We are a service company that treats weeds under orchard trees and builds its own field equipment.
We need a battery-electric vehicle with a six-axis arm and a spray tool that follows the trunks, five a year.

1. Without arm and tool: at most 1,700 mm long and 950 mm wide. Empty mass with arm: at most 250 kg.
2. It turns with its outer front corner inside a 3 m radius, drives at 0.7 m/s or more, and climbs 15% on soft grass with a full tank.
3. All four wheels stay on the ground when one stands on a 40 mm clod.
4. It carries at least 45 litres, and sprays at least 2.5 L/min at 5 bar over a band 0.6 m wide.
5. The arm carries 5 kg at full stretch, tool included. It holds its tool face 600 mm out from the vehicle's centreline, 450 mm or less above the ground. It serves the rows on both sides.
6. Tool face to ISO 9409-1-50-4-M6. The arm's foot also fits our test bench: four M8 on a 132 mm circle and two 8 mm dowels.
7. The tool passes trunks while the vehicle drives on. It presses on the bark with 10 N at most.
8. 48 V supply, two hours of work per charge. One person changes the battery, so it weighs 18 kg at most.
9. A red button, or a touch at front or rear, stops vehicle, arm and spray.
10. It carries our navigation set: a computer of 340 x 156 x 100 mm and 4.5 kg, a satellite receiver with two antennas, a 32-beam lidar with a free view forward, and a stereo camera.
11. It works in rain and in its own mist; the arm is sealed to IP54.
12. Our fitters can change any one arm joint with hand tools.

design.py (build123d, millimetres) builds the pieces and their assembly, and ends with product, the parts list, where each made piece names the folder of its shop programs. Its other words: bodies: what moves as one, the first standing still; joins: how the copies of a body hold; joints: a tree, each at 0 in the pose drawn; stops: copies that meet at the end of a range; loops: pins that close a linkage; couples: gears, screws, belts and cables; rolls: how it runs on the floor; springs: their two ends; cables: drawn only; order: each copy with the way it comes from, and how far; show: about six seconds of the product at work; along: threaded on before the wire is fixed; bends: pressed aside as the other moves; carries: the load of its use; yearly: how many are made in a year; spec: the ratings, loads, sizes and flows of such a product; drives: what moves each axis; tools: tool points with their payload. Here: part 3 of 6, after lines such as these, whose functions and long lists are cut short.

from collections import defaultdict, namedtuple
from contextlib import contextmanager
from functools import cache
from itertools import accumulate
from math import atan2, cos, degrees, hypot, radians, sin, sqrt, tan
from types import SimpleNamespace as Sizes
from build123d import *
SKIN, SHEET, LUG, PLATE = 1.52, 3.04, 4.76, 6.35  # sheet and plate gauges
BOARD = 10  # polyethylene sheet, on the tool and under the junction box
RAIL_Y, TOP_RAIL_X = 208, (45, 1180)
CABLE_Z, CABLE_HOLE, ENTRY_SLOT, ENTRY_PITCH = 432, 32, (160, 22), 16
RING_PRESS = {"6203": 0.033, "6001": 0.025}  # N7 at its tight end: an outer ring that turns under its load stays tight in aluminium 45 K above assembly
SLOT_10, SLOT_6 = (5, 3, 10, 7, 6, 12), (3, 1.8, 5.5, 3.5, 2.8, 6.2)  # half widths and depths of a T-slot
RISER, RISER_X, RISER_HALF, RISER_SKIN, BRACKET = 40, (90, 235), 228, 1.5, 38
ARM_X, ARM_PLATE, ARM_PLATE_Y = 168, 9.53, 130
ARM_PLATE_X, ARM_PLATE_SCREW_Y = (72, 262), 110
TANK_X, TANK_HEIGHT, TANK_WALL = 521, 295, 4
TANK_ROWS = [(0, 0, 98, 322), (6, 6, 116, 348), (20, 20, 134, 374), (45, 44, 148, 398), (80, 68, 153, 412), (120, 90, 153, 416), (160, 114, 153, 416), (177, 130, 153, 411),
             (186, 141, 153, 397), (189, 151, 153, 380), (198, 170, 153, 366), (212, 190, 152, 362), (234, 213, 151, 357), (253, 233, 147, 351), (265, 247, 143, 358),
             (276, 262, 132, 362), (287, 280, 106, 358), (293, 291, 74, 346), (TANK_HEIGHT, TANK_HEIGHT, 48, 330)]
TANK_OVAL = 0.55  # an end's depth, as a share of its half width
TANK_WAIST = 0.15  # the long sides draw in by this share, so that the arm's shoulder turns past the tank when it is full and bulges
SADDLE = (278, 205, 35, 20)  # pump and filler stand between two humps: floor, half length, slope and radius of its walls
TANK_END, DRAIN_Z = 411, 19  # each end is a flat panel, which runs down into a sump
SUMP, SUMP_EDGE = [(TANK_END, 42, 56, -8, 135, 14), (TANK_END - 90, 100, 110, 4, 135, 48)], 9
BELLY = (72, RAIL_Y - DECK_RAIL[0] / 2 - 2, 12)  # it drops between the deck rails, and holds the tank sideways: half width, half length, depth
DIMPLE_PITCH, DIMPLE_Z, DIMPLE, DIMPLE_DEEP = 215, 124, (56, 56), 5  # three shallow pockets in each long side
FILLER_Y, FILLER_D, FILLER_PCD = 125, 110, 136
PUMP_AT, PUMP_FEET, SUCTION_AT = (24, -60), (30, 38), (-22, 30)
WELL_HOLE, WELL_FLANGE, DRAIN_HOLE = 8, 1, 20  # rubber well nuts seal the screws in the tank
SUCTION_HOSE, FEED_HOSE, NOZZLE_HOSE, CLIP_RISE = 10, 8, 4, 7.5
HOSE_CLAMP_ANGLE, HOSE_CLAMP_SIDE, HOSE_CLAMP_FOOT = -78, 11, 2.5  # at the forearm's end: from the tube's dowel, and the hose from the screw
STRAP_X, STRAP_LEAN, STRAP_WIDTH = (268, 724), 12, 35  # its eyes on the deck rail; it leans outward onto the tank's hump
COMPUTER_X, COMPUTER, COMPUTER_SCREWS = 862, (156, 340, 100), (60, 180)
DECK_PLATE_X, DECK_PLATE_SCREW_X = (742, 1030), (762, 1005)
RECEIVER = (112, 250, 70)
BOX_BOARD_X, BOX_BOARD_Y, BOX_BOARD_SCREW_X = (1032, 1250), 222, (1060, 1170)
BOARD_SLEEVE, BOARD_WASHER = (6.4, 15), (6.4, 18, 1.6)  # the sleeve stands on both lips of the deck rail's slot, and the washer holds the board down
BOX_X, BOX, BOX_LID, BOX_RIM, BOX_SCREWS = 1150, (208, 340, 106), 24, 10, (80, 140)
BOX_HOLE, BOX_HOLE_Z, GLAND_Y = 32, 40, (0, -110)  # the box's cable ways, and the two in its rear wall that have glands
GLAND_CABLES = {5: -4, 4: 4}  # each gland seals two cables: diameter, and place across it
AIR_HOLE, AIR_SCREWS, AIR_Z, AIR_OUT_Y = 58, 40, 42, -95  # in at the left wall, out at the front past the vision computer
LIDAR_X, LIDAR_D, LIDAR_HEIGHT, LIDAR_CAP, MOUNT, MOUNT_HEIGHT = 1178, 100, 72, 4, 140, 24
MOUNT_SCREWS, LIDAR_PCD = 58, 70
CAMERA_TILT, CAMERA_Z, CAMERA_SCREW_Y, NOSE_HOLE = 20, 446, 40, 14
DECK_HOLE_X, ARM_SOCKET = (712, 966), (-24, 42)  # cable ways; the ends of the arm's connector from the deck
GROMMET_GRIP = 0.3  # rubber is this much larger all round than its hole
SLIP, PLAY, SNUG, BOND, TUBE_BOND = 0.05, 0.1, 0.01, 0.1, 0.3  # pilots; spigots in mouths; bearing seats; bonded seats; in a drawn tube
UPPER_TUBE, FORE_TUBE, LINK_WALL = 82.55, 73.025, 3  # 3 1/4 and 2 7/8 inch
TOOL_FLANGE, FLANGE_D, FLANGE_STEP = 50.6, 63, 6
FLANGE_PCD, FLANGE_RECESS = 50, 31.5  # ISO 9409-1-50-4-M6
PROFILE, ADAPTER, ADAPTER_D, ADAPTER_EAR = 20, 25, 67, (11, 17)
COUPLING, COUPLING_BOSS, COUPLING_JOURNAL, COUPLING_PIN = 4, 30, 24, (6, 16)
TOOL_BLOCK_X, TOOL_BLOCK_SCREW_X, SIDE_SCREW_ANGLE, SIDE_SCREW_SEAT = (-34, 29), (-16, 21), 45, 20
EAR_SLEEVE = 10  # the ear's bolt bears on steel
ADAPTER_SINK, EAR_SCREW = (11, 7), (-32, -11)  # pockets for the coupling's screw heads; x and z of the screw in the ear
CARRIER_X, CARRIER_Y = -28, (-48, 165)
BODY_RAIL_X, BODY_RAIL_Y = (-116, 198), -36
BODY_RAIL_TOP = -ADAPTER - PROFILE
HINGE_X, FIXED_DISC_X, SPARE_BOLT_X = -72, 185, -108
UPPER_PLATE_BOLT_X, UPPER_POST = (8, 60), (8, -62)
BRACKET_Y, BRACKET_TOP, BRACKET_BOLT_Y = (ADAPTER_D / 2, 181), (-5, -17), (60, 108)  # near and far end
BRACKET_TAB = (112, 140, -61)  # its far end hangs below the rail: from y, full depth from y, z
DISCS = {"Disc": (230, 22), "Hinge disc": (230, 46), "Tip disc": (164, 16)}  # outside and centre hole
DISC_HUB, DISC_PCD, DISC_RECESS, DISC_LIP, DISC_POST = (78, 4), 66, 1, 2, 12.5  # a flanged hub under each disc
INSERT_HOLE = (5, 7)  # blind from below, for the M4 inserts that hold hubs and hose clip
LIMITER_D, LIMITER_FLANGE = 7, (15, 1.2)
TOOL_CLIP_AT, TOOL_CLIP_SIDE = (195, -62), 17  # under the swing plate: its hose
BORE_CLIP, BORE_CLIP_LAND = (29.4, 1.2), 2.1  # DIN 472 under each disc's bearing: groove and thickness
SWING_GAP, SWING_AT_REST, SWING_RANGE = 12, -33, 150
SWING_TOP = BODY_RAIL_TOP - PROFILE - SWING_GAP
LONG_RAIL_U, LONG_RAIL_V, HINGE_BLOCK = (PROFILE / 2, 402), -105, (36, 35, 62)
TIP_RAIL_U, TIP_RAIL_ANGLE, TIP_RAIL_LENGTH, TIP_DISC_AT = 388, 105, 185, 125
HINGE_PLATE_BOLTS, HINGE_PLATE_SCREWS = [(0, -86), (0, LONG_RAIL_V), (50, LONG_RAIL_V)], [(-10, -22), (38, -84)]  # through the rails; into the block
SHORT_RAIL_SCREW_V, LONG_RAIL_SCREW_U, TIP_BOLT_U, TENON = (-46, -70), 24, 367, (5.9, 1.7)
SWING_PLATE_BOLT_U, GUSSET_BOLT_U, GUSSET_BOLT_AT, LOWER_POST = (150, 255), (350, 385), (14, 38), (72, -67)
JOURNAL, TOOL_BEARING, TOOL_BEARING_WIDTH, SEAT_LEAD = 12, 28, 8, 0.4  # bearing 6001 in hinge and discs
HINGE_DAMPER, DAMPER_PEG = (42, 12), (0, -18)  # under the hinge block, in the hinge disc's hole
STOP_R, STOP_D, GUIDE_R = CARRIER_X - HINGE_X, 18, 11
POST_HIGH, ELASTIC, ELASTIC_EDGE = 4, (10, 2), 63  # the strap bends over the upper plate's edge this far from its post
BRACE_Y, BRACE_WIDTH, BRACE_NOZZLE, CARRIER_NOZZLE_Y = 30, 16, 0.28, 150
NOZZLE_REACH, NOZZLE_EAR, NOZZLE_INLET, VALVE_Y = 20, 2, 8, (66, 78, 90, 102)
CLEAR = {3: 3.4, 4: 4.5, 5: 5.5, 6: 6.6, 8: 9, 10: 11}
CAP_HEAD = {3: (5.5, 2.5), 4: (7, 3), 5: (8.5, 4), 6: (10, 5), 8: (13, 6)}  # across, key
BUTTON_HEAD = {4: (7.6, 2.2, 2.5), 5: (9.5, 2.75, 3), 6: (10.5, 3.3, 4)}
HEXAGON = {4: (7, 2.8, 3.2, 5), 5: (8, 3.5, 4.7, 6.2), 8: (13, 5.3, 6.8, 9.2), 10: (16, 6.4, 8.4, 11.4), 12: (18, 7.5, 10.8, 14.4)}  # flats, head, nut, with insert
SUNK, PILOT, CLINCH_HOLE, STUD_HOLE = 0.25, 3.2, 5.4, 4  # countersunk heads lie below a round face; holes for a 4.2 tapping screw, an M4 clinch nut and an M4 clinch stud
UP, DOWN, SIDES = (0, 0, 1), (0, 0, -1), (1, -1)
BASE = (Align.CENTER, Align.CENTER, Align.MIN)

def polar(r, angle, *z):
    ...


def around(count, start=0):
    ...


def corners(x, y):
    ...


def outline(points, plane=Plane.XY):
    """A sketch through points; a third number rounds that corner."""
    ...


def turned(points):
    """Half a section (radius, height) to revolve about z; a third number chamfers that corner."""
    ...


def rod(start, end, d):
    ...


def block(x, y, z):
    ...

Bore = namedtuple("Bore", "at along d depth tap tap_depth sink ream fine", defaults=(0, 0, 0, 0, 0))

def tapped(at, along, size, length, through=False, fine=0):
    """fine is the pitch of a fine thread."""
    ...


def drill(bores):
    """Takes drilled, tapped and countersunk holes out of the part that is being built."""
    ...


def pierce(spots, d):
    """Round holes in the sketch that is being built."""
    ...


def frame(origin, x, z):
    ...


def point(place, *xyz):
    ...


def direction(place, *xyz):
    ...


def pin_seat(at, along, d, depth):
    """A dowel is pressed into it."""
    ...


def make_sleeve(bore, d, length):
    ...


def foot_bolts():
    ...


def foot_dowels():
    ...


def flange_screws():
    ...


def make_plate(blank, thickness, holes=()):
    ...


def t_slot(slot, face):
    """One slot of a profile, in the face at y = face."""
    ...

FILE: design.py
def riser_section():
    """The face toward -x is closed."""
    with BuildSketch() as section:
        Rectangle(RISER, RISER)
        add([Rot(0, 0, a) * t_slot(SLOT_10, RISER / 2) for a in around(4)], mode=Mode.SUBTRACT)
        with Locations((-RISER / 2, 0)):
            Rectangle(RISER_SKIN, RISER, align=(Align.MIN, Align.CENTER))
        with Locations(*corners(15, 15)):
            Rectangle(6, 6, mode=Mode.SUBTRACT)
        pierce([(0, 0)], 6.8)
    return section.sketch


def riser_holes():
    return [Bore((-RISER / 2, 0, RISER_HALF + RAIL_Y), (1, 0, 0), CLEAR[6], RISER_SKIN)]


def make_riser():
    return make_plate(riser_section(), 2 * RISER_HALF, riser_holes())


def make_t_nut():
    """Slides along x; z = 0 bears on the slot's lips."""
    with BuildPart() as part:
        side = [(4.8, 2), (4.8, 0), (9.6, 0), (9.6, -3.6), (8, -5.4)]
        extrude(outline(side + [(-y, z) for y, z in side[::-1]], Plane.YZ), 9, both=True)
        drill([tapped((0, 0, 2), DOWN, 6, 7.4, True)])
    return part.part


def make_corner_bracket(size=BRACKET, width=36, wall=4, bolt=6, at=RISER / 2):
    """Its legs lie along x and z."""
    with BuildPart() as part:
        extrude(outline([(0, 0), (size, 0), (size, wall), (wall, size), (0, size)], Plane.XZ), width / 2, both=True)
        add(block((wall, size + 1), (-width / 2 + 2.5, width / 2 - 2.5), (wall, size + 1)), mode=Mode.SUBTRACT)
        drill([Bore((at, 0, wall), DOWN, CLEAR[bolt], wall), Bore((wall, 0, at), (-1, 0, 0), CLEAR[bolt], wall)])
    return part.part


def arm_plate_screws():
    return [(x - ARM_X, s * ARM_PLATE_SCREW_Y) for x in RISER_X for s in SIDES]


def arm_plate_flat():
    with BuildSketch() as flat:
        add(outline([(x - ARM_X, s * ARM_PLATE_Y, 4) for x, s in zip((*ARM_PLATE_X, *ARM_PLATE_X[::-1]), (-1, -1, 1, 1))]))
        pierce([(0, 0)], 50)
    return flat.sketch


def arm_plate_holes():
    return ([tapped((x, y, ARM_PLATE), DOWN, 8, ARM_PLATE, True) for x, y in foot_bolts()] + [Bore((x, y, ARM_PLATE), DOWN, 7.8, ARM_PLATE, ream=7.98) for x, y in foot_dowels()]
            + [Bore((x, y, ARM_PLATE), DOWN, CLEAR[6], ARM_PLATE, sink=13.6) for x, y in arm_plate_screws()])


def make_arm_plate():
    return make_plate(arm_plate_flat(), ARM_PLATE, arm_plate_holes())


def tank_rows(count):
    """The tank's rows at even steps, on curves that never overshoot them."""
    steps = [hypot(max(b[0] - a[0], b[1] - a[1]), max(abs(b[2] - a[2]), abs(b[3] - a[3]))) for a, b in zip(TANK_ROWS, TANK_ROWS[1:])]
    rates = [[(v - u) / h for u, v in zip(a, b)] for a, b, h in zip(TANK_ROWS, TANK_ROWS[1:], steps)]
    slopes = [rates[0], *([2 * p * q / (p + q) if p * q > 0 else 0 for p, q in zip(a, b)] for a, b in zip(rates, rates[1:])), rates[-1]]
    rows = []
    for i in range(count):
        s, k = i * sum(steps) / (count - 1), 0
        while k < len(steps) - 1 and s > steps[k]:
            s, k = s - steps[k], k + 1
        t, h = s / steps[k], steps[k]
        rows.append([(1 + 2 * t) * (1 - t) ** 2 * a + t * (1 - t) ** 2 * h * p + t * t * (3 - 2 * t) * b + t * t * (t - 1) * h * q
                     for a, b, p, q in zip(TANK_ROWS[k], TANK_ROWS[k + 1], slopes[k], slopes[k + 1])])
    return rows


def tank_side(row, y):
    """A row's half width at a place along the tank's side."""
    _, _, half_width, half_length = row
    return half_width * (1 - TANK_WAIST * cos(radians(90 * min(abs(y) / (half_length - TANK_OVAL * half_width), 1))) ** 2)


def tank_ring(row):
    """Points round one row: waisted sides, and half-oval ends."""
    end_z, side_z, half_width, half_length = row
    deep = TANK_OVAL * half_width
    side = [(tank_side(row, y), y, side_z) for y in (share * (half_length - deep) for share in (0, 0.3, 0.6, 0.8, 0.93))]
    end = [(half_width * c, half_length - deep * (1 - s), end_z + (side_z - end_z) * c ** 4) for c, s in (polar(1, a) for a in range(0, 91, 15))]
    half = side + end + [(-x, y, z) for x, y, z in (side + end)[-2:0:-1]]
    return [Vector(s * x, s * y, z) for s in SIDES for x, y, z in half]


def tank_skin(inset, count=44):
    """Closed curves to loft through; inset moves them square into the wall."""
    rings = [tank_ring(row) for row in tank_rows(count)]
    guide = rings[count // 2]
    along = [0, *accumulate((b - a).length for a, b in zip(guide, guide[1:] + guide[:1]))]

    def inward(k, i):
        if k in (0, count - 1):
            return Vector(DOWN if k else UP)
        before, here, after = rings[k][i - 1], rings[k][i], rings[k][(i + 1) % len(guide)]
        return (rings[k + 1][i] - rings[k - 1][i]).cross((here - before).normalized() + (after - here).normalized()).normalized()

    return [Wire([Edge.make_spline([at + inward(k, i) * inset for i, at in enumerate(ring)], periodic=True, parameters=along)]) for k, ring in enumerate(rings)]


def blended(boss, slab, level, radius):
    """A boss on a slab, with a blend all round where it leaves the slab's face at that height."""
    with BuildPart() as part:
        add([boss, slab])
        face = part.faces().filter_by(Plane.XY).filter_by_position(Axis.Z, level - 0.01, level + 0.01)[0]
        fillet(face.inner_wires()[0].edges(), radius)
    return part.part


def tank_hollows(inset):
    """The saddle over the top, and the pockets in the sides."""
    floor, half, slope, radius = SADDLE
    half, high = half + inset * tan(radians(slope / 2)), 40
    side = [(half, floor - inset, radius + inset), (half + high / tan(radians(slope)), floor - inset + high)]
    saddle = Solid.extrude(outline(side + [(-y, *rest) for y, *rest in side[::-1]], Plane.YZ.offset(-TANK_X / 2)), (TANK_X, 0, 0))
    wide, tall = (size / 2 + inset for size in DIMPLE)
    pocket = block((-wide, wide), (-tall, tall), (-DIMPLE_DEEP - inset, 40))
    pocket, widest = pocket.fillet(3 * DIMPLE_DEEP + inset, pocket.edges()), max(TANK_ROWS, key=lambda row: row[3])
    return [saddle] + [Plane((s * tank_side(widest, y), y, DIMPLE_Z), (0, 1, 0), (s, 0, 0)) * pocket for s in SIDES for y in (-DIMPLE_PITCH, 0, DIMPLE_PITCH)]


def tank_sump(inset):
    face, root = SUMP
    run = face[0] - root[0]
    side_inset = inset * hypot(1, (root[1] - face[1]) / run)
    with BuildPart() as part:
        for share in (inset / run, 1):
            y, foot, top, low, high, r = (a + (b - a) * share for a, b in zip(face, root))
            side = [(foot - side_inset, low + inset, r - inset), (top - side_inset, high - inset, r - inset)]
            with BuildSketch(Plane.XZ.offset(y)):
                add(outline(side + [(-x, *rest) for x, *rest in side[::-1]]))
        loft(ruled=True)
        fillet(part.faces().sort_by(Axis.Y)[0].edges(), SUMP_EDGE - inset)
    return part.part


def tank_body(inset=0):
    sump = tank_sump(inset)
    x, y, drop = (size - inset for size in BELLY)
    belly = block((-x, x), (-y, y), (-drop, 20))
    belly = blended(belly.fillet(8 - inset, belly.edges()), block((-x - 8, x + 8), (-y - 8, y + 8), (inset, 30)), inset, 1.5 + inset)
    with BuildPart() as part:
        add(Solid.make_loft(tank_skin(inset)))
        Box(TANK_X, 2 * (TANK_END - inset), 3 * TANK_HEIGHT, mode=Mode.INTERSECT)
        add([sump, Rot(0, 0, 180) * sump, belly])
        add(tank_hollows(inset), mode=Mode.SUBTRACT)
    return part.part


def filler_screws():
    return [(x, FILLER_Y + y) for x, y in (polar(FILLER_PCD / 2, a) for a in around(4, 45))]


def pump_screws():
    return [(PUMP_AT[0] + x, PUMP_AT[1] + y) for x, y in corners(*PUMP_FEET)]


def tank_holes():
    return ([Bore((x, y, SADDLE[0]), DOWN, WELL_HOLE, TANK_WALL + 1) for x, y in filler_screws() + pump_screws()]
            + [Bore((*SUCTION_AT, SADDLE[0]), DOWN, NOSE_HOLE, TANK_WALL + 1), Bore((0, -TANK_END, DRAIN_Z), (0, 1, 0), DRAIN_HOLE, TANK_WALL + 1)])


def make_tank():
    with BuildPart() as part:
        add(tank_body())
        add(tank_body(TANK_WALL), mode=Mode.SUBTRACT)
        add(rod((0, FILLER_Y, SADDLE[0] - 10), (0, FILLER_Y, SADDLE[0] + 1), FILLER_D), mode=Mode.SUBTRACT)
        drill(tank_holes())
    return part.part


def make_drain_plug():
    r = DRAIN_HOLE / 2 + GROMMET_GRIP
    with BuildPart() as part:  # a barb holds it behind the wall
        revolve(outline([(0, -9), (r - 1, -9), (r + 0.7, -TANK_WALL - 1), (r, -TANK_WALL - 0.2), (r, 0), (15, 0), (15, 10, 3), (0, 10)], Plane.XZ), Axis.Z)
    return part.part


def make_well_nut():
    r = WELL_HOLE / 2 + 0.1
    with BuildPart() as part:
        revolve(turned([(2, -12), (r, -12, 0.5), (r, 0), (5.5, 0), (5.5, WELL_FLANGE), (2, WELL_FLANGE)]), Axis.Z)
    return part.part


def make_filler_gasket():
    return make_sleeve(FILLER_D, FILLER_PCD - 12, 1.25 * WELL_FLANGE)


STRAINER = 24


def make_strainer():
    with BuildPart() as part:
        revolve(turned([(0, 0), (22, 0, 2), (22, STRAINER - 10, 3), (8, STRAINER - 10), (8, STRAINER), (4, STRAINER), (4, 3), (0, 3)]), Axis.Z)
        drill([Bore(polar(22, a, 7), polar(-1, a, 0), 5, 20) for a in around(4)])
    return part.part


def make_filler_neck():
    with BuildPart() as part:
        revolve(turned([(54, -3), (54.9, -3), (54.9, 0), (75, 0), (75, 4), (60, 4), (60, 26), (54, 26)]), Axis.Z)
        drill([Bore(polar(FILLER_PCD / 2, a, 4), DOWN, CLEAR[4], 4) for a in around(4, 45)])
    return part.part


def make_filler_cap():  # its sealing ring and its vent are left out
    with BuildPart() as part:
        revolve(turned([(60, -14), (72, -14), (72, 10, 3), (0, 10), (0, 0), (60, 0)]), Axis.Z)
        with BuildSketch(Plane.XY.offset(4)):
            Circle(54)
            Rectangle(120, 40, mode=Mode.SUBTRACT)
        extrude(amount=8, mode=Mode.SUBTRACT)
    return part.part


STRAP_THICK, STRAP_TAB, RATCHET_AT = 1.5, 24, 66
STRAP_TAIL = [(0, 0), (1, -22), (-5, -46), (-16, -68)]  # the spare end hangs from the ratchet's spool
RATCHET, SPOOL = (96, 24), (26, 12, 14)  # length and height; the spool's place along and above the strap, and its diameter


def make_ratchet():
    """Sewn to the strap, which runs along x under it; its handle lies shut."""
    (length, high), (x, z, d), half = RATCHET, SPOOL, STRAP_WIDTH / 2
    with BuildSketch() as cheek:
        add(outline([(0, 1), (length, 1), (length, high - 6, 8), (length - 30, high, 20), (x + 18, high - 7, 20), (x, high - 1, 10), (0, high - 11, 5)]))
        with Locations((length - 26, high / 2)):
            SlotOverall(30, 9, mode=Mode.SUBTRACT)
    with BuildPart() as part:
        add(block((0, length), (-half - 3, half + 3), (0.5, 3.5)))
        for y in (-half - 1, half + 3):
            extrude(Plane.XZ.offset(-y) * cheek.sketch, 2, dir=(0, -1, 0))
        add([rod((a, -half - 2, b), (a, half + 2, b), size) for a, b, size in ((x, z, d), (length - 5, high - 12, 7))])
    return part.part


def strap_line(reach):
    """Taut from an eye that far from the tank's middle, over its shoulder to its crown."""
    lean, line = tan(radians(STRAP_LEAN)), [Vector(reach - STRAP_TAB / 2, 0)]
    for row in tank_rows(110):
        new = Vector(tank_side(row, RAIL_Y + row[1] * lean + STRAP_WIDTH / 2) + 0.2, row[1] + 0.2)
        while len(line) > 1 and (line[-1] - line[-2]).cross(new - line[-2]).Z <= 0:
            line.pop()
        line.append(new)
    return [Vector(reach + STRAP_TAB / 2, 0)] + line


def webbing(line, side):
    """A length of strap along a line in x and z, thickened to the line's left."""
    ways = [(b - a).normalized() for a, b in zip(line, line[1:])]
    mitres = [(a + b) / (1 + a.dot(b)) for a, b in zip(ways[:1] + ways, ways + ways[-1:])]
    loop = line + [at + Vector(-way.Y, way.X) * STRAP_THICK for at, way in zip(line, mitres)][::-1]
    edge = Wire.make_polygon([(x, side * z * tan(radians(STRAP_LEAN)) - STRAP_WIDTH / 2, z) for x, z, _ in loop])
    return Solid.extrude(Face(edge), (0, STRAP_WIDTH, 0))


def make_strap(side):
    """Over the tank's hump from one deck rail, with its ratchet on the rear leg."""
    rear = [Vector(-x, z) for x, z, _ in strap_line(TANK_X - STRAP_X[0])]
    way, lean = (rear[2] - rear[1]).normalized(), side * tan(radians(STRAP_LEAN))
    seat, spool = (rear[1] + way * s for s in (RATCHET_AT, RATCHET_AT + SPOOL[0]))
    tail = Edge.make_spline([spool + Vector(-1, 1) + Vector(at) for at in STRAP_TAIL])
    with BuildPart() as part:
        add([webbing(rear + strap_line(STRAP_X[1] - TANK_X)[::-1], side), webbing([tail @ (k / 8) for k in range(9)], side)])
        add(Plane((seat.X, seat.Y * lean, seat.Y), x_dir=(way.X, way.Y * lean, way.Y), z_dir=(-way.Y, 0, way.X)) * make_ratchet())
        drill([Bore((x - TANK_X, 0, STRAP_THICK), DOWN, CLEAR[6], STRAP_THICK) for x in STRAP_X])
    return part.part


PUMP_AXIS = 43


def pump_threads():
    return [tapped((-10, y, PUMP_AXIS + z), (1, 0, 0), 4, 10, True) for y, z in (polar(28, a) for a in around(3, 90))]


def make_pump():
    """Motor and foot; the motor points forward."""
    with BuildPart() as part:
        with BuildSketch():
            RectangleRounded(2 * PUMP_FEET[0] + 20, 2 * PUMP_FEET[1] + 16, 8)
            pierce(corners(*PUMP_FEET), CLEAR[4])
        extrude(amount=4)
        add(block((-8, 30), (-14, 14), (0, 14)))
        revolve(outline([(-10, 0), (-10, 33), (2, 33), (2, 31), (105, 31, 8), (105, 0)], Plane.XY.offset(PUMP_AXIS)), Axis((0, 0, PUMP_AXIS), (1, 0, 0)))
        drill(pump_threads())
    return part.part


def make_pump_head():
    """Valve head with its two ports and the pressure switch."""
    with BuildPart() as part:
        revolve(outline([(-78, 0), (-78, 22, 5), (-60, 22), (-60, 34, 6), (-10, 34), (-10, 0)], Plane.XY.offset(PUMP_AXIS)), Axis((0, 0, PUMP_AXIS), (1, 0, 0)))
        add(rod((-46, -54, PUMP_AXIS), (-46, 54, PUMP_AXIS), 20))
        drill([Bore((-46, s * 54, PUMP_AXIS), (0, -s, 0), d, 18) for s, d in zip(SIDES, (SUCTION_HOSE, FEED_HOSE))]
              + [Bore((-60, *h.at[1:]), h.along, d, deep) for h in pump_threads() for d, deep in ((CLEAR[4], 50), (8, 28))])
    return part.part


def deck_plate_flat():
    with BuildSketch() as flat:
        add(outline([(x, s * RISER_HALF, 6) for x, s in zip((*DECK_PLATE_X, *DECK_PLATE_X[::-1]), (-1, -1, 1, 1))]))
        pierce([(x, s * RAIL_Y) for x in DECK_PLATE_SCREW_X for s in SIDES], CLEAR[6])
        pierce([(DECK_HOLE_X[1], 0)], CABLE_HOLE)
        pierce([(COMPUTER_X + x, y) for x, y in corners(*COMPUTER_SCREWS)], CLEAR[5])
    return flat.sketch


def make_deck_plate():
    return make_plate(deck_plate_flat(), SHEET)


def receiver_screws():
    return [(0, s * (RECEIVER[1] / 2 - 30)) for s in SIDES]


def make_computer():
    length, width, high = COMPUTER
    with BuildPart() as part:
        add(block((-length / 2 + 3, length / 2 - 3), (-width / 2 + 22, width / 2 - 22), (0, high - 18)))
        fin = [(-width / 2, 0), (width / 2, 0), (width / 2, high - 18), (width / 2 - 40, high), (-width / 2 + 40, high), (-width / 2, high - 18)]
        extrude([outline(fin, Plane.YZ.offset(-length / 2 + k * (length - 3) / 10)) for k in range(11)], 3, dir=(1, 0, 0))
        with BuildSketch():
            RectangleRounded(length, 2 * COMPUTER_SCREWS[1] + 18, 4)
            pierce(corners(*COMPUTER_SCREWS), CLEAR[5])
        extrude(amount=5)
        add([rod((x, y, high - 20), (x, y, high), 14) for x, y in receiver_screws()])
        drill(computer_threads())
    return part.part


def computer_threads():
    return [tapped((x, y, COMPUTER[2]), DOWN, 4, 10, True) for x, y in receiver_screws()]


def lid_screws(size):
    return corners(size[0] / 2 - 9, size[1] / 2 - 9)


def box_threads(size, lid):
    return [tapped((x, y, size[2] - lid), DOWN, 4, 14, True) for x, y in lid_screws(size)]


def make_box_base(size, lid, holes):
    length, width, high = size
    with BuildPart() as part:
        with BuildSketch():
            RectangleRounded(length, width, 6)
        extrude(amount=high - lid)
        with BuildSketch(Plane.XY.offset(3)):
            RectangleRounded(length - 6, width - 6, 3)
            with Locations(*corners(length / 2 - 8, width / 2 - 8)):
                Rectangle(14, 14, mode=Mode.SUBTRACT)
        extrude(amount=high, mode=Mode.SUBTRACT)
        drill(box_threads(size, lid) + holes)
    return part.part


def make_box_lid(size, lid, lip, holes):
    length, width, _ = size
    with BuildPart() as part:
        with BuildSketch():
            RectangleRounded(length, width, 6)
        extrude(amount=lid)
        fillet(part.edges().group_by(Axis.Z)[-1], 2)
        if lip:  # the rim that holds the seal
            with BuildSketch():
                RectangleRounded(length + 2 * lip, width + 2 * lip, 6 + lip)
            extrude(amount=BOX_RIM)
        with BuildSketch():
            RectangleRounded(length - 6, width - 6, 3)
            with Locations(*corners(length / 2 - 8, width / 2 - 8)):
                Rectangle(14, 14, mode=Mode.SUBTRACT)
        extrude(amount=lid - 3, mode=Mode.SUBTRACT)
        drill([Bore((x, y, lid), DOWN, d, deep) for x, y in lid_screws(size) for d, deep in ((CLEAR[4], lid), (8, lid - 4))] + holes)
    return part.part


RECEIVER_LID, GLAND_AT, ANTENNA_Y = 8, (18, 36), 85


def gland_hole():
    return [tapped((GLAND_AT[0], -RECEIVER[1] / 2, GLAND_AT[1]), (0, 1, 0), 12, 3, True, fine=1.5)]


def make_receiver_box():
    return make_box_base(RECEIVER, RECEIVER_LID, [Bore((x, y, 3), DOWN, CLEAR[4], 3) for x, y in receiver_screws()] + gland_hole())


def make_receiver_lid():
    return make_box_lid(RECEIVER, RECEIVER_LID, 0, [Bore((-10, s * ANTENNA_Y, RECEIVER_LID), DOWN, CLEAR[10], 3) for s in SIDES])


def make_antenna():
    with BuildPart() as part:
        with BuildSketch():
            RectangleRounded(56, 56, 10)
        extrude(amount=20)
        fillet(part.edges().group_by(Axis.Z)[-1], 4)
        add(rod((0, 0, 0), (0, 0, -16), 10))
    return part.part


def make_gland():
    with BuildPart() as part:
        revolve(turned([(2.5, -8), (6, -8), (6, 0), (6, 5.5), (8.4, 5.5), (8.4, 16), (8, 17), (6, 22), (2.5, 22)]), Axis.Z)
        with BuildSketch():
            RegularPolygon(7.5, 6, major_radius=False)
            Circle(2.5, mode=Mode.SUBTRACT)
        extrude(amount=3.5)
    return part.part


def grommet_spots():
    """The junction box's cable ways: where each lies, and the way it faces."""
    return [((x, -BOX[1] / 2, BOX_HOLE_Z), (0, -1, 0)) for x in (-62, 0, 62)] + [((-BOX[0] / 2, y, BOX_HOLE_Z), (-1, 0, 0)) for y in (*GLAND_Y, -GLAND_Y[1])]


def make_twin_gland():
    """Its nut squeezes a seal with a hole for each cable, which also grips them."""
    r = BOX_HOLE / 2
    with BuildPart() as part:
        revolve(turned([(r - 3, -11), (r, -11), (r, 9), (r + 1.5, 9), (r + 1.5, 28, 4), (0, 28), (0, 12), (r - 3, 12)]), Axis.Z)
        with BuildSketch(Plane.XY, Plane.XY.offset(11)):
            RegularPolygon(r + 2, 6, major_radius=False)
            Circle(r, mode=Mode.SUBTRACT)
        extrude(amount=6)
        drill([Bore((x, 0, 28), DOWN, d, 17) for d, x in GLAND_CABLES.items()])
    return part.part


def make_gland_nut():
    with BuildPart() as part:
        with BuildSketch():
            RegularPolygon(BOX_HOLE / 2 + 4, 6, major_radius=False)
            Circle(BOX_HOLE / 2, mode=Mode.SUBTRACT)
        extrude(amount=6)
    return part.part


AIR_PORTS = {"Filter fan": frame((0, BOX[1] / 2, AIR_Z), (-1, 0, 0), (0, 1, 0)), "Vent filter": frame((BOX[0] / 2, AIR_OUT_Y, AIR_Z), (0, 1, 0), (1, 0, 0))}


def make_junction_box():
    air = [Bore(point(at, x, 0, 0), direction(at, *DOWN), d, 3) for at in AIR_PORTS.values() for x, d in ((0, AIR_HOLE), (AIR_SCREWS, CLEAR[4]), (-AIR_SCREWS, CLEAR[4]))]
    return make_box_base(BOX, BOX_LID, [Bore((x, y, 3), DOWN, CLEAR[5], 3) for x, y in corners(*BOX_SCREWS)]
                         + [Bore(at, [-v for v in way], BOX_HOLE, 3) for at, way in grommet_spots()] + air)


def make_junction_lid():
    return make_box_lid(BOX, BOX_LID, 2, [Bore((LIDAR_X - BOX_X + x, y, BOX_LID), DOWN, CLEAR[4], 3) for x, y in corners(MOUNT_SCREWS, MOUNT_SCREWS)])


def make_grommet(bore=0):
    with BuildPart() as part:
        revolve(turned([(bore / 2, 6), (7.5, 6), (8.5, 3), (12.5, 3), (14.3, 0), (14.3, -3), (16 + GROMMET_GRIP, -3), (16 + GROMMET_GRIP, 0), (21, 0), (21, 2), (15, 2), (14, 5), (10, 5), (9, 8),
                        (bore / 2, 8)]), Axis.Z)
    return part.part


def make_air_port(depth):
    """A filter mat under a splash hood that opens downward; the fan's throat is the deeper. Mat and rotor aren't drawn."""
    r = AIR_HOLE / 2
    with BuildPart() as part:
        with BuildSketch():
            RectangleRounded(2 * AIR_SCREWS + 12, AIR_HOLE + 14, 5)
            pierce([(s * AIR_SCREWS, 0) for s in SIDES], CLEAR[4])
        extrude(amount=3)
        extrude(outline([(-r - 7, 0), (r + 5, 0), (r + 5, 28, 12), (-r - 7, 28)], Plane.YZ), r + 3, both=True)
        add(rod((0, 0, 0), (0, 0, -depth), AIR_HOLE - 0.6))
        extrude(outline([(-r - 8, 3), (r + 3, 3), (r + 3, 26, 10), (-r - 8, 26)], Plane.YZ), r + 1, both=True, mode=Mode.SUBTRACT)
        add(rod((0, 0, 3), (0, 0, -depth), AIR_HOLE - 4), mode=Mode.SUBTRACT)
    return part.part


def make_open_grommet(d=CABLE_HOLE):  # its inner lip is left out
    with BuildPart() as part:
        revolve(turned([(d / 2 - 2, -4), (d / 2 + GROMMET_GRIP, -4, 0.5), (d / 2 + GROMMET_GRIP, 0), (d / 2 + 3, 0), (d / 2 + 3, 1.5), (d / 2 - 2, 1.5)]), Axis.Z)
    return part.part


def box_board_outline():
    return outline([(x, s * BOX_BOARD_Y, 3) for x, s in zip((*BOX_BOARD_X, *BOX_BOARD_X[::-1]), (-1, -1, 1, 1))])


def box_board_holes():
    """For the limiters under the junction box."""
    return limiter_holes((BOX_X + x, y) for x, y in corners(*BOX_SCREWS))


def make_box_board():
    sleeves = [Bore((x, s * RAIL_Y, BOARD), DOWN, BOARD_SLEEVE[1] + PLAY, BOARD) for x in BOX_BOARD_SCREW_X for s in SIDES]
    return make_tool_plate(box_board_outline(), box_board_holes(), sleeves)


def lidar_screws():
    return [polar(LIDAR_PCD / 2, a) for a in around(3)]


def make_lidar_mount():
    r = LIDAR_D / 2
    with BuildPart() as part:
        with BuildSketch():
            RectangleRounded(MOUNT, MOUNT, 10)
            pierce(corners(MOUNT_SCREWS, MOUNT_SCREWS), CLEAR[4])
        extrude(amount=4)
        revolve(turned([(0, 0), (r + 14, 0), (r + 14, 4), (r + 5, 14), (r + 3, MOUNT_HEIGHT), (0, MOUNT_HEIGHT)]), Axis.Z)
        revolve(turned([(0, 0), (r - 3, 0), (r - 3, MOUNT_HEIGHT - 5), (0, MOUNT_HEIGHT - 5)]), Axis.Z, mode=Mode.SUBTRACT)
        drill([Bore((x, y, MOUNT_HEIGHT), DOWN, CLEAR[4], 5) for x, y in lidar_screws()])
    return part.part


def lidar_threads():
    return [tapped((x, y, 0), UP, 4, 8, True) for x, y in lidar_screws()]


LIDAR_BASE = 24


def make_lidar_base():
    with BuildPart() as part:
        Cylinder(LIDAR_D / 2, LIDAR_BASE, align=BASE)
        add(rod((0, 0, 10), (-LIDAR_D / 2 - 24, 0, 10), 12))
        drill(lidar_threads())
    return part.part


def make_lidar_head():
    with BuildPart() as part:
        Cylinder(LIDAR_D / 2 - 1, LIDAR_HEIGHT - LIDAR_BASE - LIDAR_CAP, align=BASE)
    return part.part


def make_lidar_cap():
    with BuildPart() as part:
        revolve(turned([(0, 0), (LIDAR_D / 2, 0), (LIDAR_D / 2, LIDAR_CAP, 1), (0, LIDAR_CAP)]), Axis.Z)
    return part.part


def make_module(length, width, height):
    with BuildPart() as part:
        Box(length, width, height, align=BASE)
        fillet(part.edges().filter_by(Axis.Z), 4)
    return part.part


# ================================================================ tool
def profile_section():
    with BuildSketch() as section:
        Rectangle(PROFILE, PROFILE)
        add([Rot(0, 0, a) * t_slot(SLOT_6, PROFILE / 2) for a in around(4)], mode=Mode.SUBTRACT)
        pierce([(0, 0)], 4.2)
    return section.sketch


def upright(at, size=5):
    return Bore((0, PROFILE / 2, at), (0, -1, 0), 8.2 if size == 8 else CLEAR[size], PROFILE)


def across(at):
    return Bore((PROFILE / 2, 0, at), (-1, 0, 0), CLEAR[5], PROFILE)


SHORT_RAIL_V = (LONG_RAIL_V - PROFILE / 2, -HINGE_BLOCK[1])
CORNER_V = LONG_RAIL_V + PROFILE / 2

# The tool's rails lie along z with +y up: length and holes
RAILS = {
    "Carrier rail": (CARRIER_Y[1] - CARRIER_Y[0], [upright(y - CARRIER_Y[0]) for y in (BODY_RAIL_Y, BRACE_Y)] + [across(y - CARRIER_Y[0]) for y in (*BRACKET_BOLT_Y, CARRIER_NOZZLE_Y)]),
    "Body rail": (BODY_RAIL_X[1] - BODY_RAIL_X[0], [upright(HINGE_X - BODY_RAIL_X[0], 8)]
                  + [upright(x - BODY_RAIL_X[0]) for x in (SPARE_BOLT_X, CARRIER_X, *UPPER_PLATE_BOLT_X, FIXED_DISC_X)] + [across(x - BODY_RAIL_X[0]) for x in TOOL_BLOCK_SCREW_X]),
    "Short rail": (SHORT_RAIL_V[1] - SHORT_RAIL_V[0], [upright(v - SHORT_RAIL_V[0]) for _, v in HINGE_PLATE_BOLTS[:2]] + [across(v - SHORT_RAIL_V[0]) for v in SHORT_RAIL_SCREW_V]),
    "Long rail": (LONG_RAIL_U[1] - LONG_RAIL_U[0], [upright(u - LONG_RAIL_U[0]) for u in (HINGE_PLATE_BOLTS[2][0], *SWING_PLATE_BOLT_U, *GUSSET_BOLT_U)]
                  + [across(u - LONG_RAIL_U[0]) for u in (LONG_RAIL_SCREW_U, TIP_BOLT_U)]),
    "Tip rail": (TIP_RAIL_LENGTH, [upright(s) for s in (*GUSSET_BOLT_AT, TIP_DISC_AT)]),
}
TIP_MITRE = TIP_RAIL_ANGLE - 90


def make_rail(name):
    length, holes = RAILS[name]
    with BuildPart() as part:
        extrude(Pos(0, 0, -PROFILE) * profile_section(), length + PROFILE, dir=UP)
        split(bisect_by=Plane((0, 0, 0), z_dir=(-sin(radians(TIP_MITRE)), 0, cos(radians(TIP_MITRE))) if name == "Tip rail" else UP))
        drill(holes)
    return part.part


def on_tip_rail(s):
    u, v = polar(s, TIP_RAIL_ANGLE)
    return TIP_RAIL_U + u, CORNER_V + v


def coupling_holes():
    side = tapped(polar(COUPLING_JOURNAL / 2, SIDE_SCREW_ANGLE, BODY_RAIL_TOP - PROFILE / 2), polar(-1, SIDE_SCREW_ANGLE, 0), 8, COUPLING_JOURNAL, True)
    return [Bore((x, y, 0), DOWN, CLEAR[6], COUPLING) for x, y in flange_screws()] + [pin_seat((0, FLANGE_PCD / 2, 0), DOWN, COUPLING_PIN[0], COUPLING), side]


def coupling_section():
    spigot, boss, journal, end = (FLANGE_RECESS - SLIP) / 2, COUPLING_BOSS / 2, (COUPLING_JOURNAL - SLIP) / 2, BODY_RAIL_TOP - PROFILE + 0.5
    return turned([(0, 4), (spigot, 4, 0.5), (spigot, 0), (FLANGE_D / 2, 0, 0.4), (FLANGE_D / 2, -COUPLING, 0.4), (boss, -COUPLING), (boss, BODY_RAIL_TOP, 0.5),
                   (journal, BODY_RAIL_TOP), (journal, end, 1), (0, end)])


def make_coupling():
    """Spigot and dowel locate it on the ISO 9409-1-50-4-M6 face."""
    with BuildPart() as part:
        revolve(coupling_section(), Axis.Z)
        drill(coupling_holes())
    return part.part


def tool_block_outline(tenon=0):
    """It lies against the body rail's hidden side, and has a flat for the side screw."""
    (back, front), foot = TOOL_BLOCK_X, BODY_RAIL_Y + PROFILE / 2 - tenon
    flat = [point(Rot(0, 0, SIDE_SCREW_ANGLE), SIDE_SCREW_SEAT, y, 0)[:2] for y in (-16, 14)]
    return outline([(back, foot), (front, foot), (front, -10, 6), (*flat[0], 6), (*flat[1], 8), (-16, 20, 12), (back, -12, 6)])


def tool_block_holes():
    """For the screws through the body rail, and for the side screw."""
    middle, tenon = PROFILE / 2, TENON[1]
    return ([tapped((x, BODY_RAIL_Y + PROFILE / 2 - tenon, middle), (0, 1, 0), 5, 11 + tenon)._replace(sink=5 + 2 * tenon) for x in TOOL_BLOCK_SCREW_X]
            + [Bore(polar(SIDE_SCREW_SEAT, SIDE_SCREW_ANGLE, middle), polar(-1, SIDE_SCREW_ANGLE, 0), CLEAR[8], SIDE_SCREW_SEAT - COUPLING_JOURNAL / 2 + 2)])


def make_tool_block():
    """Carries the tool on the coupling's journal, and its tenon lies in the body rail's slot. The tool's loads put 0.7 kN at most on each of its M5."""
    with BuildPart() as part:
        extrude(tool_block_outline(), PROFILE)
        extrude(Pos(0, 0, (PROFILE - TENON[0]) / 2) * tool_block_outline(TENON[1]), TENON[0])
        drill([Bore((0, 0, z), way, COUPLING_JOURNAL, PROFILE / 2, sink=COUPLING_JOURNAL + 2 * SEAT_LEAD) for z, way in ((0, UP), (PROFILE, DOWN))] + tool_block_holes())
    return part.part


def adapter_outline():
    half, tip = ADAPTER_EAR[0], BODY_RAIL_Y - ADAPTER_EAR[1]
    with BuildSketch() as shape:
        Circle(ADAPTER_D / 2)
        add(outline([(CARRIER_X - half, 0, 1.5), (CARRIER_X - half, tip, 4), (CARRIER_X + half, tip, 4), (CARRIER_X + half, 0)]))
        fillet([v for v in shape.vertices() if abs(hypot(v.X, v.Y) - ADAPTER_D / 2) < 0.01 and v.X < 0 and v.Y < 1], 3.5)
    return shape.sketch


BRACKET_X, ADAPTER_BORE = CARRIER_X + PROFILE / 2, COUPLING_BOSS + 0.5


def adapter_holes():
    return [Bore((EAR_SCREW[0], BODY_RAIL_Y - ADAPTER_EAR[1], EAR_SCREW[1]), (0, 1, 0), 2.1, 10.5, sink=6.1),
            Bore((0, FLANGE_PCD / 2, -COUPLING), DOWN, COUPLING_PIN[0] + PLAY, 8), Bore((CARRIER_X, BODY_RAIL_Y, -ADAPTER), UP, EAR_SLEEVE + PLAY, ADAPTER - COUPLING)]


def make_adapter():
    """It covers the coupling's screws and clocks the tool for the side screw; it carries no load."""
    with BuildPart() as part:
        extrude(Pos(0, 0, -COUPLING) * adapter_outline(), ADAPTER - COUPLING, dir=DOWN)
        drill(adapter_holes() + [Bore((0, 0, -COUPLING), DOWN, ADAPTER_BORE, ADAPTER)] + [Bore((x, y, -COUPLING), DOWN, *ADAPTER_SINK) for x, y in flange_screws()])
    return part.part


def limiter_holes(spots):
    return [Bore((x, y, BOARD), DOWN, LIMITER_D, BOARD) for x, y in spots]


def make_tool_plate(blank, holes, blind=()):
    """The limiters' flanges lie flush in its underside."""
    seats = [Bore((*hole.at[:2], 0), UP, LIMITER_FLANGE[0] + 2 * PLAY, LIMITER_FLANGE[1]) for hole in holes]
    with BuildPart() as part:
        extrude(blank, BOARD, dir=UP)
        drill(holes)
        drill([*seats, *blind])
    return part.part


def make_limiter():
    (flange, thick), bore = LIMITER_FLANGE, CLEAR[5] / 2
    with BuildPart() as part:
        revolve(turned([(bore, 0), (flange / 2, 0), (flange / 2, thick), (LIMITER_D / 2, thick), (LIMITER_D / 2, BOARD, 0.3), (bore, BOARD)]), Axis.Z)
    return part.part


def bracket_outline():
    """x is the tool's y, and y its z."""
    (near, far), (start, deep, low) = BRACKET_Y, BRACKET_TAB
    return outline([(near, BODY_RAIL_TOP), (start, BODY_RAIL_TOP, 15), (deep, low, 10), (far, low, 6), (far, BRACKET_TOP[1], 4), (near, BRACKET_TOP[0])])


def bracket_holes():
    return limiter_holes((y, -ADAPTER - PROFILE / 2) for y in (*BRACKET_BOLT_Y, CARRIER_NOZZLE_Y))


def make_bracket():
    return make_tool_plate(bracket_outline(), bracket_holes())


def hollow_edge(points, through):
    """A straight-sided outline that an arc through a point closes."""
    with BuildSketch() as shape:
        with BuildLine():
            Polyline(*points)
            ThreePointArc(points[-1], through, points[0])
        make_face()
    return shape.sketch


def upper_plate_outline():
    shape = hollow_edge([(108, -116), (114, -60), (100, -18), (-14, -18), (-14, -50), (-36, -52), (-26, -116)], (42, -90))
    return fillet(shape.vertices().sort_by_distance((-14, -50))[0], 3.5)


def upper_plate_holes():
    return limiter_holes([(x, BODY_RAIL_Y) for x in UPPER_PLATE_BOLT_X] + [UPPER_POST])


def make_upper_plate():
    return make_tool_plate(upper_plate_outline(), upper_plate_holes())


def swing_plate_outline():
    return hollow_edge([(68, 2), (48, -28), (76, LONG_RAIL_V - 10), (289, LONG_RAIL_V - 10), (341, 8), (305, 48)], (200, -48))


def swing_plate_holes():
    return limiter_holes([(u, LONG_RAIL_V) for u in SWING_PLATE_BOLT_U] + [LOWER_POST])


def tool_clip_holes():
    u, v = TOOL_CLIP_AT
    return [Bore((u, v - TOOL_CLIP_SIDE, 0), UP, *INSERT_HOLE)]


def make_swing_plate():
    return make_tool_plate(swing_plate_outline(), swing_plate_holes(), tool_clip_holes())


def disc_screws():
    return [polar(DISC_PCD / 2, a) for a in around(4, 45)]


def disc_holes():
    return [Bore((x, y, DISC_RECESS), UP, *INSERT_HOLE) for x, y in disc_screws()]


def make_disc(name):
    """A shallow recess in its underside centres the hub."""
    d, hole = DISCS[name]
    with BuildPart() as part:
        add(make_sleeve(hole, d, BOARD))
        Cylinder(DISC_HUB[0] / 2 + PLAY, DISC_RECESS, align=BASE, mode=Mode.SUBTRACT)
        drill(disc_holes())
    return part.part


def disc_hub_holes():
    return [Bore((x, y, -DISC_HUB[1]), UP, CLEAR[4], DISC_HUB[1], sink=9.1) for x, y in disc_screws()]


def hub_groove():
    """Diameter, lower and upper wall, to DIN 472."""
    top = -DISC_LIP - TOOL_BEARING_WIDTH
    return BORE_CLIP[0], top - BORE_CLIP[1] - 0.1, top


def make_disc_hub():
    """The disc lies on z = 0; the bearing's outer ring is held between the lip and a circlip."""
    (d, thick), seat, (groove, below, above) = DISC_HUB, (TOOL_BEARING - RING_PRESS["6001"]) / 2, hub_groove()
    low = below - BORE_CLIP_LAND
    with BuildPart() as part:
        revolve(turned([(seat, low, 0.4), (seat + 4, low, 0.4), (seat + 4, -thick), (d / 2, -thick, 0.4), (d / 2, 0, 0.3), (seat - 2, 0), (seat - 2, -DISC_LIP), (seat, -DISC_LIP)]), Axis.Z)
        revolve(turned([(seat - 1, below), (groove / 2, below), (groove / 2, above), (seat - 1, above)]), Axis.Z, mode=Mode.SUBTRACT)
        drill(disc_hub_holes())
    return part.part


def make_bore_circlip():
    d, thick = BORE_CLIP
    lugs = [polar(d / 2 - 2.6, s * 20) for s in SIDES]
    with BuildPart() as part:
        with BuildSketch():
            Circle(d / 2)
            pierce([(0.5, 0)], d - 4.8)
            with Locations(*lugs):
                Circle(2.2)
            pierce(lugs, 2)
            Rectangle(d, 4.4, align=(Align.MIN, Align.CENTER), mode=Mode.SUBTRACT)
        extrude(amount=thick)
    return part.part


def make_post(foot, shoulder, length, bore):
    """A flange at z = 0, a shoulder for an inner ring, and a journal that ends short of what it carries."""
    r, end = (JOURNAL - SNUG) / 2, shoulder + length - 0.5
    with BuildPart() as part:
        revolve(turned([(bore / 2, 0), (foot / 2, 0, 0.3), (foot / 2, 3, 0.3), (r + 2, 3), (r + 2, shoulder), (r, shoulder), (r, end, 0.4), (bore / 2, end)]), Axis.Z)
    return part.part


def make_disc_post():
    return make_post(PROFILE, DISC_POST, TOOL_BEARING_WIDTH, CLEAR[5])


HINGE_SPACER = PROFILE - 2 * TOOL_BEARING_WIDTH
HINGE_STACK = PROFILE + HINGE_DAMPER[1] + HINGE_SPACER + TOOL_BEARING_WIDTH


def make_hinge_sleeve():
    return make_post(PROFILE + 2, SWING_GAP - SHEET, HINGE_STACK, 8.5)


def doubler_flat():
    """Under the body rail: it bridges the hinge's hole, and is a flat seat for sleeve and stop."""
    bolts = (SPARE_BOLT_X, CARRIER_X, UPPER_PLATE_BOLT_X[0])
    with BuildSketch() as flat:
        with Locations(((bolts[0] + bolts[-1]) / 2, 0)):
            RectangleRounded(bolts[-1] - bolts[0] + 15, PROFILE, 3)
        pierce([(x, 0) for x in bolts], CLEAR[5])
        pierce([(HINGE_X, 0)], 8.4)
    return flat.sketch


def make_doubler():
    return make_plate(doubler_flat(), SHEET)


def make_strap_guide():
    """Caps the body rail's tail with a waisted half round, on which the strap lies once the arm is more than half open."""
    half = PROFILE / 2
    with BuildPart() as part:
        revolve(outline([(0, -half), (GUIDE_R + 2, -half), (GUIDE_R + 2, 1.5 - half), (GUIDE_R, 4 - half, 4), (GUIDE_R, half - 4, 4), (GUIDE_R + 2, half - 1.5), (GUIDE_R + 2, half), (0, half)], Plane.XZ), Axis.Z)
        split(bisect_by=Plane.YZ, keep=Keep.BOTTOM)
        add([block((0, 10), sorted((s * (half - 5.6), s * (half - 0.2))), (-2.5, 2.5)) for s in SIDES])  # glued into the side slots
    return part.part


def make_hinge_damper():
    """Hangs under z = 0; its peg turns it with the hinge block."""
    d, high = HINGE_DAMPER
    with BuildPart() as part:
        revolve(turned([(8.05, 1.4 - high), (d / 2, 1.4 - high, 1), (d / 2, -0.3), (TOOL_BEARING / 2 + 1, -0.3), (TOOL_BEARING / 2, -1), (8.05, -1), (8.05, -4), (12, -4), (12, -7), (8.05, -7)]), Axis.Z)
        add(rod((*DAMPER_PEG, -1), (*DAMPER_PEG, 4), 4))
    return part.part


def make_damper_rotor():
    with BuildPart() as part:
        revolve(turned([(JOURNAL / 2 + SLIP, -HINGE_DAMPER[1]), (8, -HINGE_DAMPER[1]), (8, -6.9), (11.9, -6.9), (11.9, -4.1), (8, -4.1), (8, 0), (JOURNAL / 2 + SLIP, 0)]), Axis.Z)
    return part.part


EYE_Z = 18.5


def make_eye_nut():
    """One looks through it along x."""
    with BuildPart() as part:
        with Locations(Pos(0, 0, EYE_Z) * Rot(0, 90, 0)):
            Torus(14, 4)
        Cylinder(10, 8, align=BASE)
        Cylinder(4, EYE_Z, align=BASE, mode=Mode.SUBTRACT)
    return part.part


def hinge_plate_flat():
    """Joins hinge block, short and long rail, and rests on the upper bearing; its two fingers meet the rubber stop."""
    def finger(angle, way):
        return [point(Rot(0, 0, angle), x, way * y, 0)[:2] for x, y in ((10, STOP_D / 2), (STOP_R + 6, STOP_D / 2), (STOP_R + 6, STOP_D / 2 + 10), (16, STOP_D / 2 + 22))]

    shut, wide, (d, _, reach) = finger(-SWING_AT_REST, -1), finger(-SWING_AT_REST + SWING_RANGE, 1), HINGE_BLOCK
    with BuildSketch() as flat:
        add(outline([*wide, (-10, LONG_RAIL_V - 10), (reach, LONG_RAIL_V - 10), (reach, LONG_RAIL_V + 10), (d / 2, -45), *shut[::-1]]))
        Circle(d / 2)
        pierce([(0, 0)], TOOL_BEARING - 4)
        pierce(HINGE_PLATE_BOLTS + HINGE_PLATE_SCREWS, CLEAR[5])
    return flat.sketch


def make_hinge_plate():
    return make_plate(hinge_plate_flat(), SHEET)


def gusset_bolts():
    return [(u, LONG_RAIL_V) for u in GUSSET_BOLT_U] + [on_tip_rail(s) for s in GUSSET_BOLT_AT]


def gusset_flat():
    u, v = on_tip_rail(GUSSET_BOLT_AT[1] + 12)
    with BuildSketch() as flat:
        add(outline([(GUSSET_BOLT_U[0] - 14, LONG_RAIL_V - 10), (LONG_RAIL_U[1], LONG_RAIL_V - 10), (u + 11, v + 2), (u - 10, v), (GUSSET_BOLT_U[0] - 14, LONG_RAIL_V + 10)]))
        pierce(gusset_bolts(), CLEAR[5])
    return flat.sketch


def make_gusset():
    return make_plate(gusset_flat(), SHEET)


def hinge_block_outline(tenon=0):
    """It fills the corner between the short and the long rail."""
    (d, gap, reach), side, foot = HINGE_BLOCK, PROFILE / 2, CORNER_V - tenon
    r = d / 2
    return outline([(-r, 6 - gap, 2), (side, 6 - gap, 5.8), (side, foot), (reach, foot), (reach, CORNER_V + 6), (r, -45, 10), (r, r, r - 1), (-r, r, r - 1)])


def hinge_block_holes():
    """For the screws through the short rail, the long rail and the hinge plate, and for the damper's peg."""
    middle, tenon = PROFILE / 2, TENON[1]
    return ([tapped((PROFILE / 2, v, middle), (1, 0, 0), 5, 11) for v in SHORT_RAIL_SCREW_V]
            + [tapped((LONG_RAIL_SCREW_U, CORNER_V - tenon, middle), (0, 1, 0), 5, 11 + tenon)._replace(sink=5 + 2 * tenon)]
            + [tapped((u, v, PROFILE), DOWN, 5, 11) for u, v in HINGE_PLATE_SCREWS] + [Bore((*DAMPER_PEG, 0), UP, 4.1, 5)])


def make_hinge_block():
    """Its tenon lies in the long rail's slot, and takes the arm's weight."""
    with BuildPart() as part:
        extrude(hinge_block_outline(), PROFILE)
        extrude(Pos(0, 0, (PROFILE - TENON[0]) / 2) * hinge_block_outline(TENON[1]), TENON[0])
        seat = TOOL_BEARING - SNUG
        drill([Bore((0, 0, z), way, seat, PROFILE / 2, sink=seat + 2 * SEAT_LEAD) for z, way in ((0, UP), (PROFILE, DOWN))] + hinge_block_holes())
    return part.part


BRACE_ENDS = (Vector(UPPER_PLATE_BOLT_X[1], BODY_RAIL_Y), Vector(CARRIER_X, BRACE_Y))
BRACE_LENGTH = (BRACE_ENDS[1] - BRACE_ENDS[0]).length


def brace_flat():
    """Triangulates body rail and carrier rail."""
    with BuildSketch() as flat:
        SlotCenterPoint((BRACE_LENGTH / 2, 0), (BRACE_LENGTH, 0), BRACE_WIDTH)
        pierce([(share * BRACE_LENGTH, 0) for share in (0, BRACE_NOZZLE, 1)], CLEAR[5])
    return flat.sketch


def make_brace():
    return make_plate(brace_flat(), SHEET)


POST_SPAN = Vector(HINGE_X, BODY_RAIL_Y) + Vector(LOWER_POST).rotate(Axis.Z, SWING_AT_REST) - Vector(UPPER_POST)


def make_elastic_strap():
    """Pulls with 9 N when the swing arm is shut, and 27 N when it is open. It runs along x from the upper post."""
    (wide, t), far, low = ELASTIC, POST_SPAN.length, SWING_TOP - BODY_RAIL_TOP
    side = [(5, 0), (ELASTIC_EDGE, 0), (far - 15, low), (far - 5, low), (far - 5, low + t), (far - 15 + t * 0.8, low + t), (ELASTIC_EDGE + t * 0.8, t), (5, t)]
    with BuildPart() as part:
        extrude(outline(side, Plane.XZ), wide / 2, both=True)
        for x, z in ((0, 0), (far, low)):
            add(rod((x, 0, z), (x, 0, z + t), 18))
            drill([Bore((x, 0, z + t), DOWN, 8.2, t)])
    return part.part


def make_nozzle():
    """Its ear lies under a bolt at the origin; the hose enters along -x, and it sprays down."""
    x = NOZZLE_REACH
    with BuildPart() as part:
        with BuildSketch():
            SlotCenterPoint((x / 2, 0), (x, 0), 13)
            pierce([(0, 0)], CLEAR[5])
        extrude(amount=-NOZZLE_EAR)
        add([rod((x, 0, -NOZZLE_EAR), (x, 0, NOZZLE_INLET + 5), 14), rod((x, 0, 0), (x, 0, -7), 9)])
        drill([Bore((x + 7, 0, NOZZLE_INLET), (-1, 0, 0), NOZZLE_HOSE, 9), Bore((x, 0, -7), UP, 1, NOZZLE_INLET + 7)])
    return part.part


VALVES, VALVE_PORT_Z, VALVE_INLET, VALVE_PLUG = (26, 72, 36), -12, (16, 78, 16), (8, 62, 16)
SWIVEL = (20, 24)  # the feed hose's elbow on the inlet: height of its port, and its reach


def inlet_thread():
    return [tapped(VALVE_INLET, DOWN, 10, 9, True, fine=1)]


def make_valve_terminal():
    """Lies on the bracket at x = 0; y is the tool's, and its bolts are at z = 0."""
    (deep, wide, high), middle = VALVES, sum(BRACKET_BOLT_Y) / 2
    with BuildPart() as part:
        add(block((0, deep), (middle - wide / 2, middle + wide / 2), (VALVE_PORT_Z - 8, VALVE_PORT_Z - 8 + high)))
        fillet(part.edges().filter_by(Axis.X), 3)
        drill([Bore((deep, y, 0), (-1, 0, 0), d, depth) for y in BRACKET_BOLT_Y for d, depth in ((CLEAR[5], deep), (10, deep - 3))]
              + [Bore((deep, y, VALVE_PORT_Z), (-1, 0, 0), NOZZLE_HOSE, 10) for y in VALVE_Y] + inlet_thread())
    return part.part


def make_hose_swivel():
    """Screwed in at z = 0; a union nut holds the hose, which leaves along x."""
    high, reach = SWIVEL
    with BuildPart() as part:
        revolve(turned([(0, -7), (5, -7, 0.5), (5, 0), (6, 0), (6, high + 7, 1.5), (0, high + 7)]), Axis.Z)
        extrude(hexagon(13), 6)
        add([rod((0, 0, high), (reach, 0, high), 10), rod((reach - 12, 0, high), (reach, 0, high), 14)])
        drill([Bore((reach, 0, high), (-1, 0, 0), FEED_HOSE, 12), Bore((reach, 0, high), (-1, 0, 0), 5, reach), Bore((0, 0, -7), UP, 6, high + 10)])
    return part.part


def make_hose_clamp():
    """Screwed to the forearm at its origin; it grips the feed hose, which runs along x, and takes the coil's pull."""
    side, foot = HOSE_CLAMP_SIDE, HOSE_CLAMP_FOOT
    with BuildPart() as part:
        add([block((-6, 6), (-6, side + 3), (-4, foot)), rod((-6, side, CLIP_RISE - 2), (6, side, CLIP_RISE - 2), FEED_HOSE + 4)])
        add([rod((-7, side, CLIP_RISE - 2), (7, side, CLIP_RISE - 2), FEED_HOSE), rod((-7, 0, -FORE_TUBE / 2), (7, 0, -FORE_TUBE / 2), FORE_TUBE)], mode=Mode.SUBTRACT)
        drill([Bore((0, 0, foot), DOWN, CLEAR[4], foot + 1)])
    return part.part


def make_hose_clip(tube=0):
    """It only guides the hose, which runs along x. On a link's tube it has an adhesive pad, and on the tool's plate an ear for a screw."""
    with BuildPart() as part:
        add(block((-8, 8), (-8, 8), (-2, 2)) if tube else block((-6, 6), (-6, TOOL_CLIP_SIDE + 6), (0, HOSE_CLAMP_FOOT)))
        add(rod((-5, 0, CLIP_RISE), (5, 0, CLIP_RISE), 12))
        add(rod((-6, 0, CLIP_RISE), (6, 0, CLIP_RISE), 9), mode=Mode.SUBTRACT)
        if tube:
            add(rod((-9, 0, -tube / 2), (9, 0, -tube / 2), tube + BOND), mode=Mode.SUBTRACT)
        else:
            drill([Bore((0, TOOL_CLIP_SIDE, 0), UP, CLEAR[4], HOSE_CLAMP_FOOT)])
    return part.part


# ================================================================ standard parts
def hexagon(flats, z=0):
    return outline([polar(flats / sqrt(3), a) for a in around(6)], Plane.XY.offset(z))


def make_cap_screw(d, length):
    across_head, key = CAP_HEAD[d]
    with BuildPart() as part:
        revolve(turned([(0, -length), (d / 2, -length, 0.4), (d / 2, 0), (across_head / 2, 0), (across_head / 2, d, d / 10), (0, d)]), Axis.Z)
        extrude(hexagon(key, d), 0.55 * d, dir=DOWN, mode=Mode.SUBTRACT)
    return part.part


def make_button_screw(d, length):
    across_head, high, key = BUTTON_HEAD[d]
    with BuildPart() as part:
        revolve(turned([(0, -length), (d / 2, -length, 0.4), (d / 2, 0), (across_head / 2, 0), (across_head / 2, 0.15 * high), (0.42 * across_head, 0.55 * high),
                        (0.24 * across_head, high), (0, high)]), Axis.Z)
        extrude(hexagon(key, high), 0.6 * high, dir=DOWN, mode=Mode.SUBTRACT)
    return part.part


def make_countersunk_screw(d, length):
    with BuildPart() as part:
        revolve(turned([(0, -length), (d / 2, -length, 0.4), (d / 2, -0.62 * d), (1.12 * d, 0), (0, 0)]), Axis.Z)
        extrude(hexagon({3: 2, 4: 2.5, 6: 4}[d]), 0.4 * d, dir=DOWN, mode=Mode.SUBTRACT)
    return part.part


def make_bolt(d, length):
    flats, high = HEXAGON[d][:2]
    with BuildPart() as part:
        revolve(turned([(0, -length), (d / 2, -length, 0.6), (d / 2, 0), (0, 0)]), Axis.Z)
        extrude(hexagon(flats), high)
    return part.part


def make_tapping_screw(length):
    with BuildPart() as part:
        revolve(turned([(0, -length), (0.4, -length), (2.1, -length + 3.4), (2.1, 0), (4, 0), (4, 2), (2.6, 3.5), (0, 3.5)]), Axis.Z)
    return part.part


def make_wood_screw(length):
    with BuildPart() as part:
        revolve(turned([(0, -length), (0.1, -length), (1.5, -length + 3.6), (1.5, -1.5), (3, 0), (0, 0)]), Axis.Z)
    return part.part


def make_lock_nut(d):
    flats, _, high, whole = HEXAGON[d]
    with BuildPart() as part:
        extrude(hexagon(flats), high)
        revolve(turned([(0, 0), (flats / 2, 0), (0.58 * flats, 0.08 * flats), (0.58 * flats, high), (0, high)]), Axis.Z, mode=Mode.INTERSECT)
        Cylinder(0.45 * flats, whole, align=BASE)
        Cylinder(d / 2, whole, align=BASE, mode=Mode.SUBTRACT)
    return part.part


def make_clinch_nut():
    with BuildPart() as part:
        revolve(turned([(2, -0.9), (CLINCH_HOLE / 2, -0.9), (CLINCH_HOLE / 2, 0), (3.95, 0), (3.95, 2), (2, 2)]), Axis.Z)
    return part.part


def make_clinch_stud():  # its head sinks into the sheet, and is left out
    with BuildPart() as part:
        revolve(turned([(0, 0), (STUD_HOLE / 2, 0), (STUD_HOLE / 2, 10, 0.45), (0, 10)]), Axis.Z)
    return part.part


def make_insert():
    with BuildPart() as part:
        revolve(turned([(2, -5), (2.5, -5), (2.5, 0), (2, 0)]), Axis.Z)
    return part.part


def make_dowel(d, length):
    with BuildPart() as part:
        revolve(turned([(0, 0), (d / 2, 0, d / 10), (d / 2, length, d / 10), (0, length)]), Axis.Z)
    return part.part
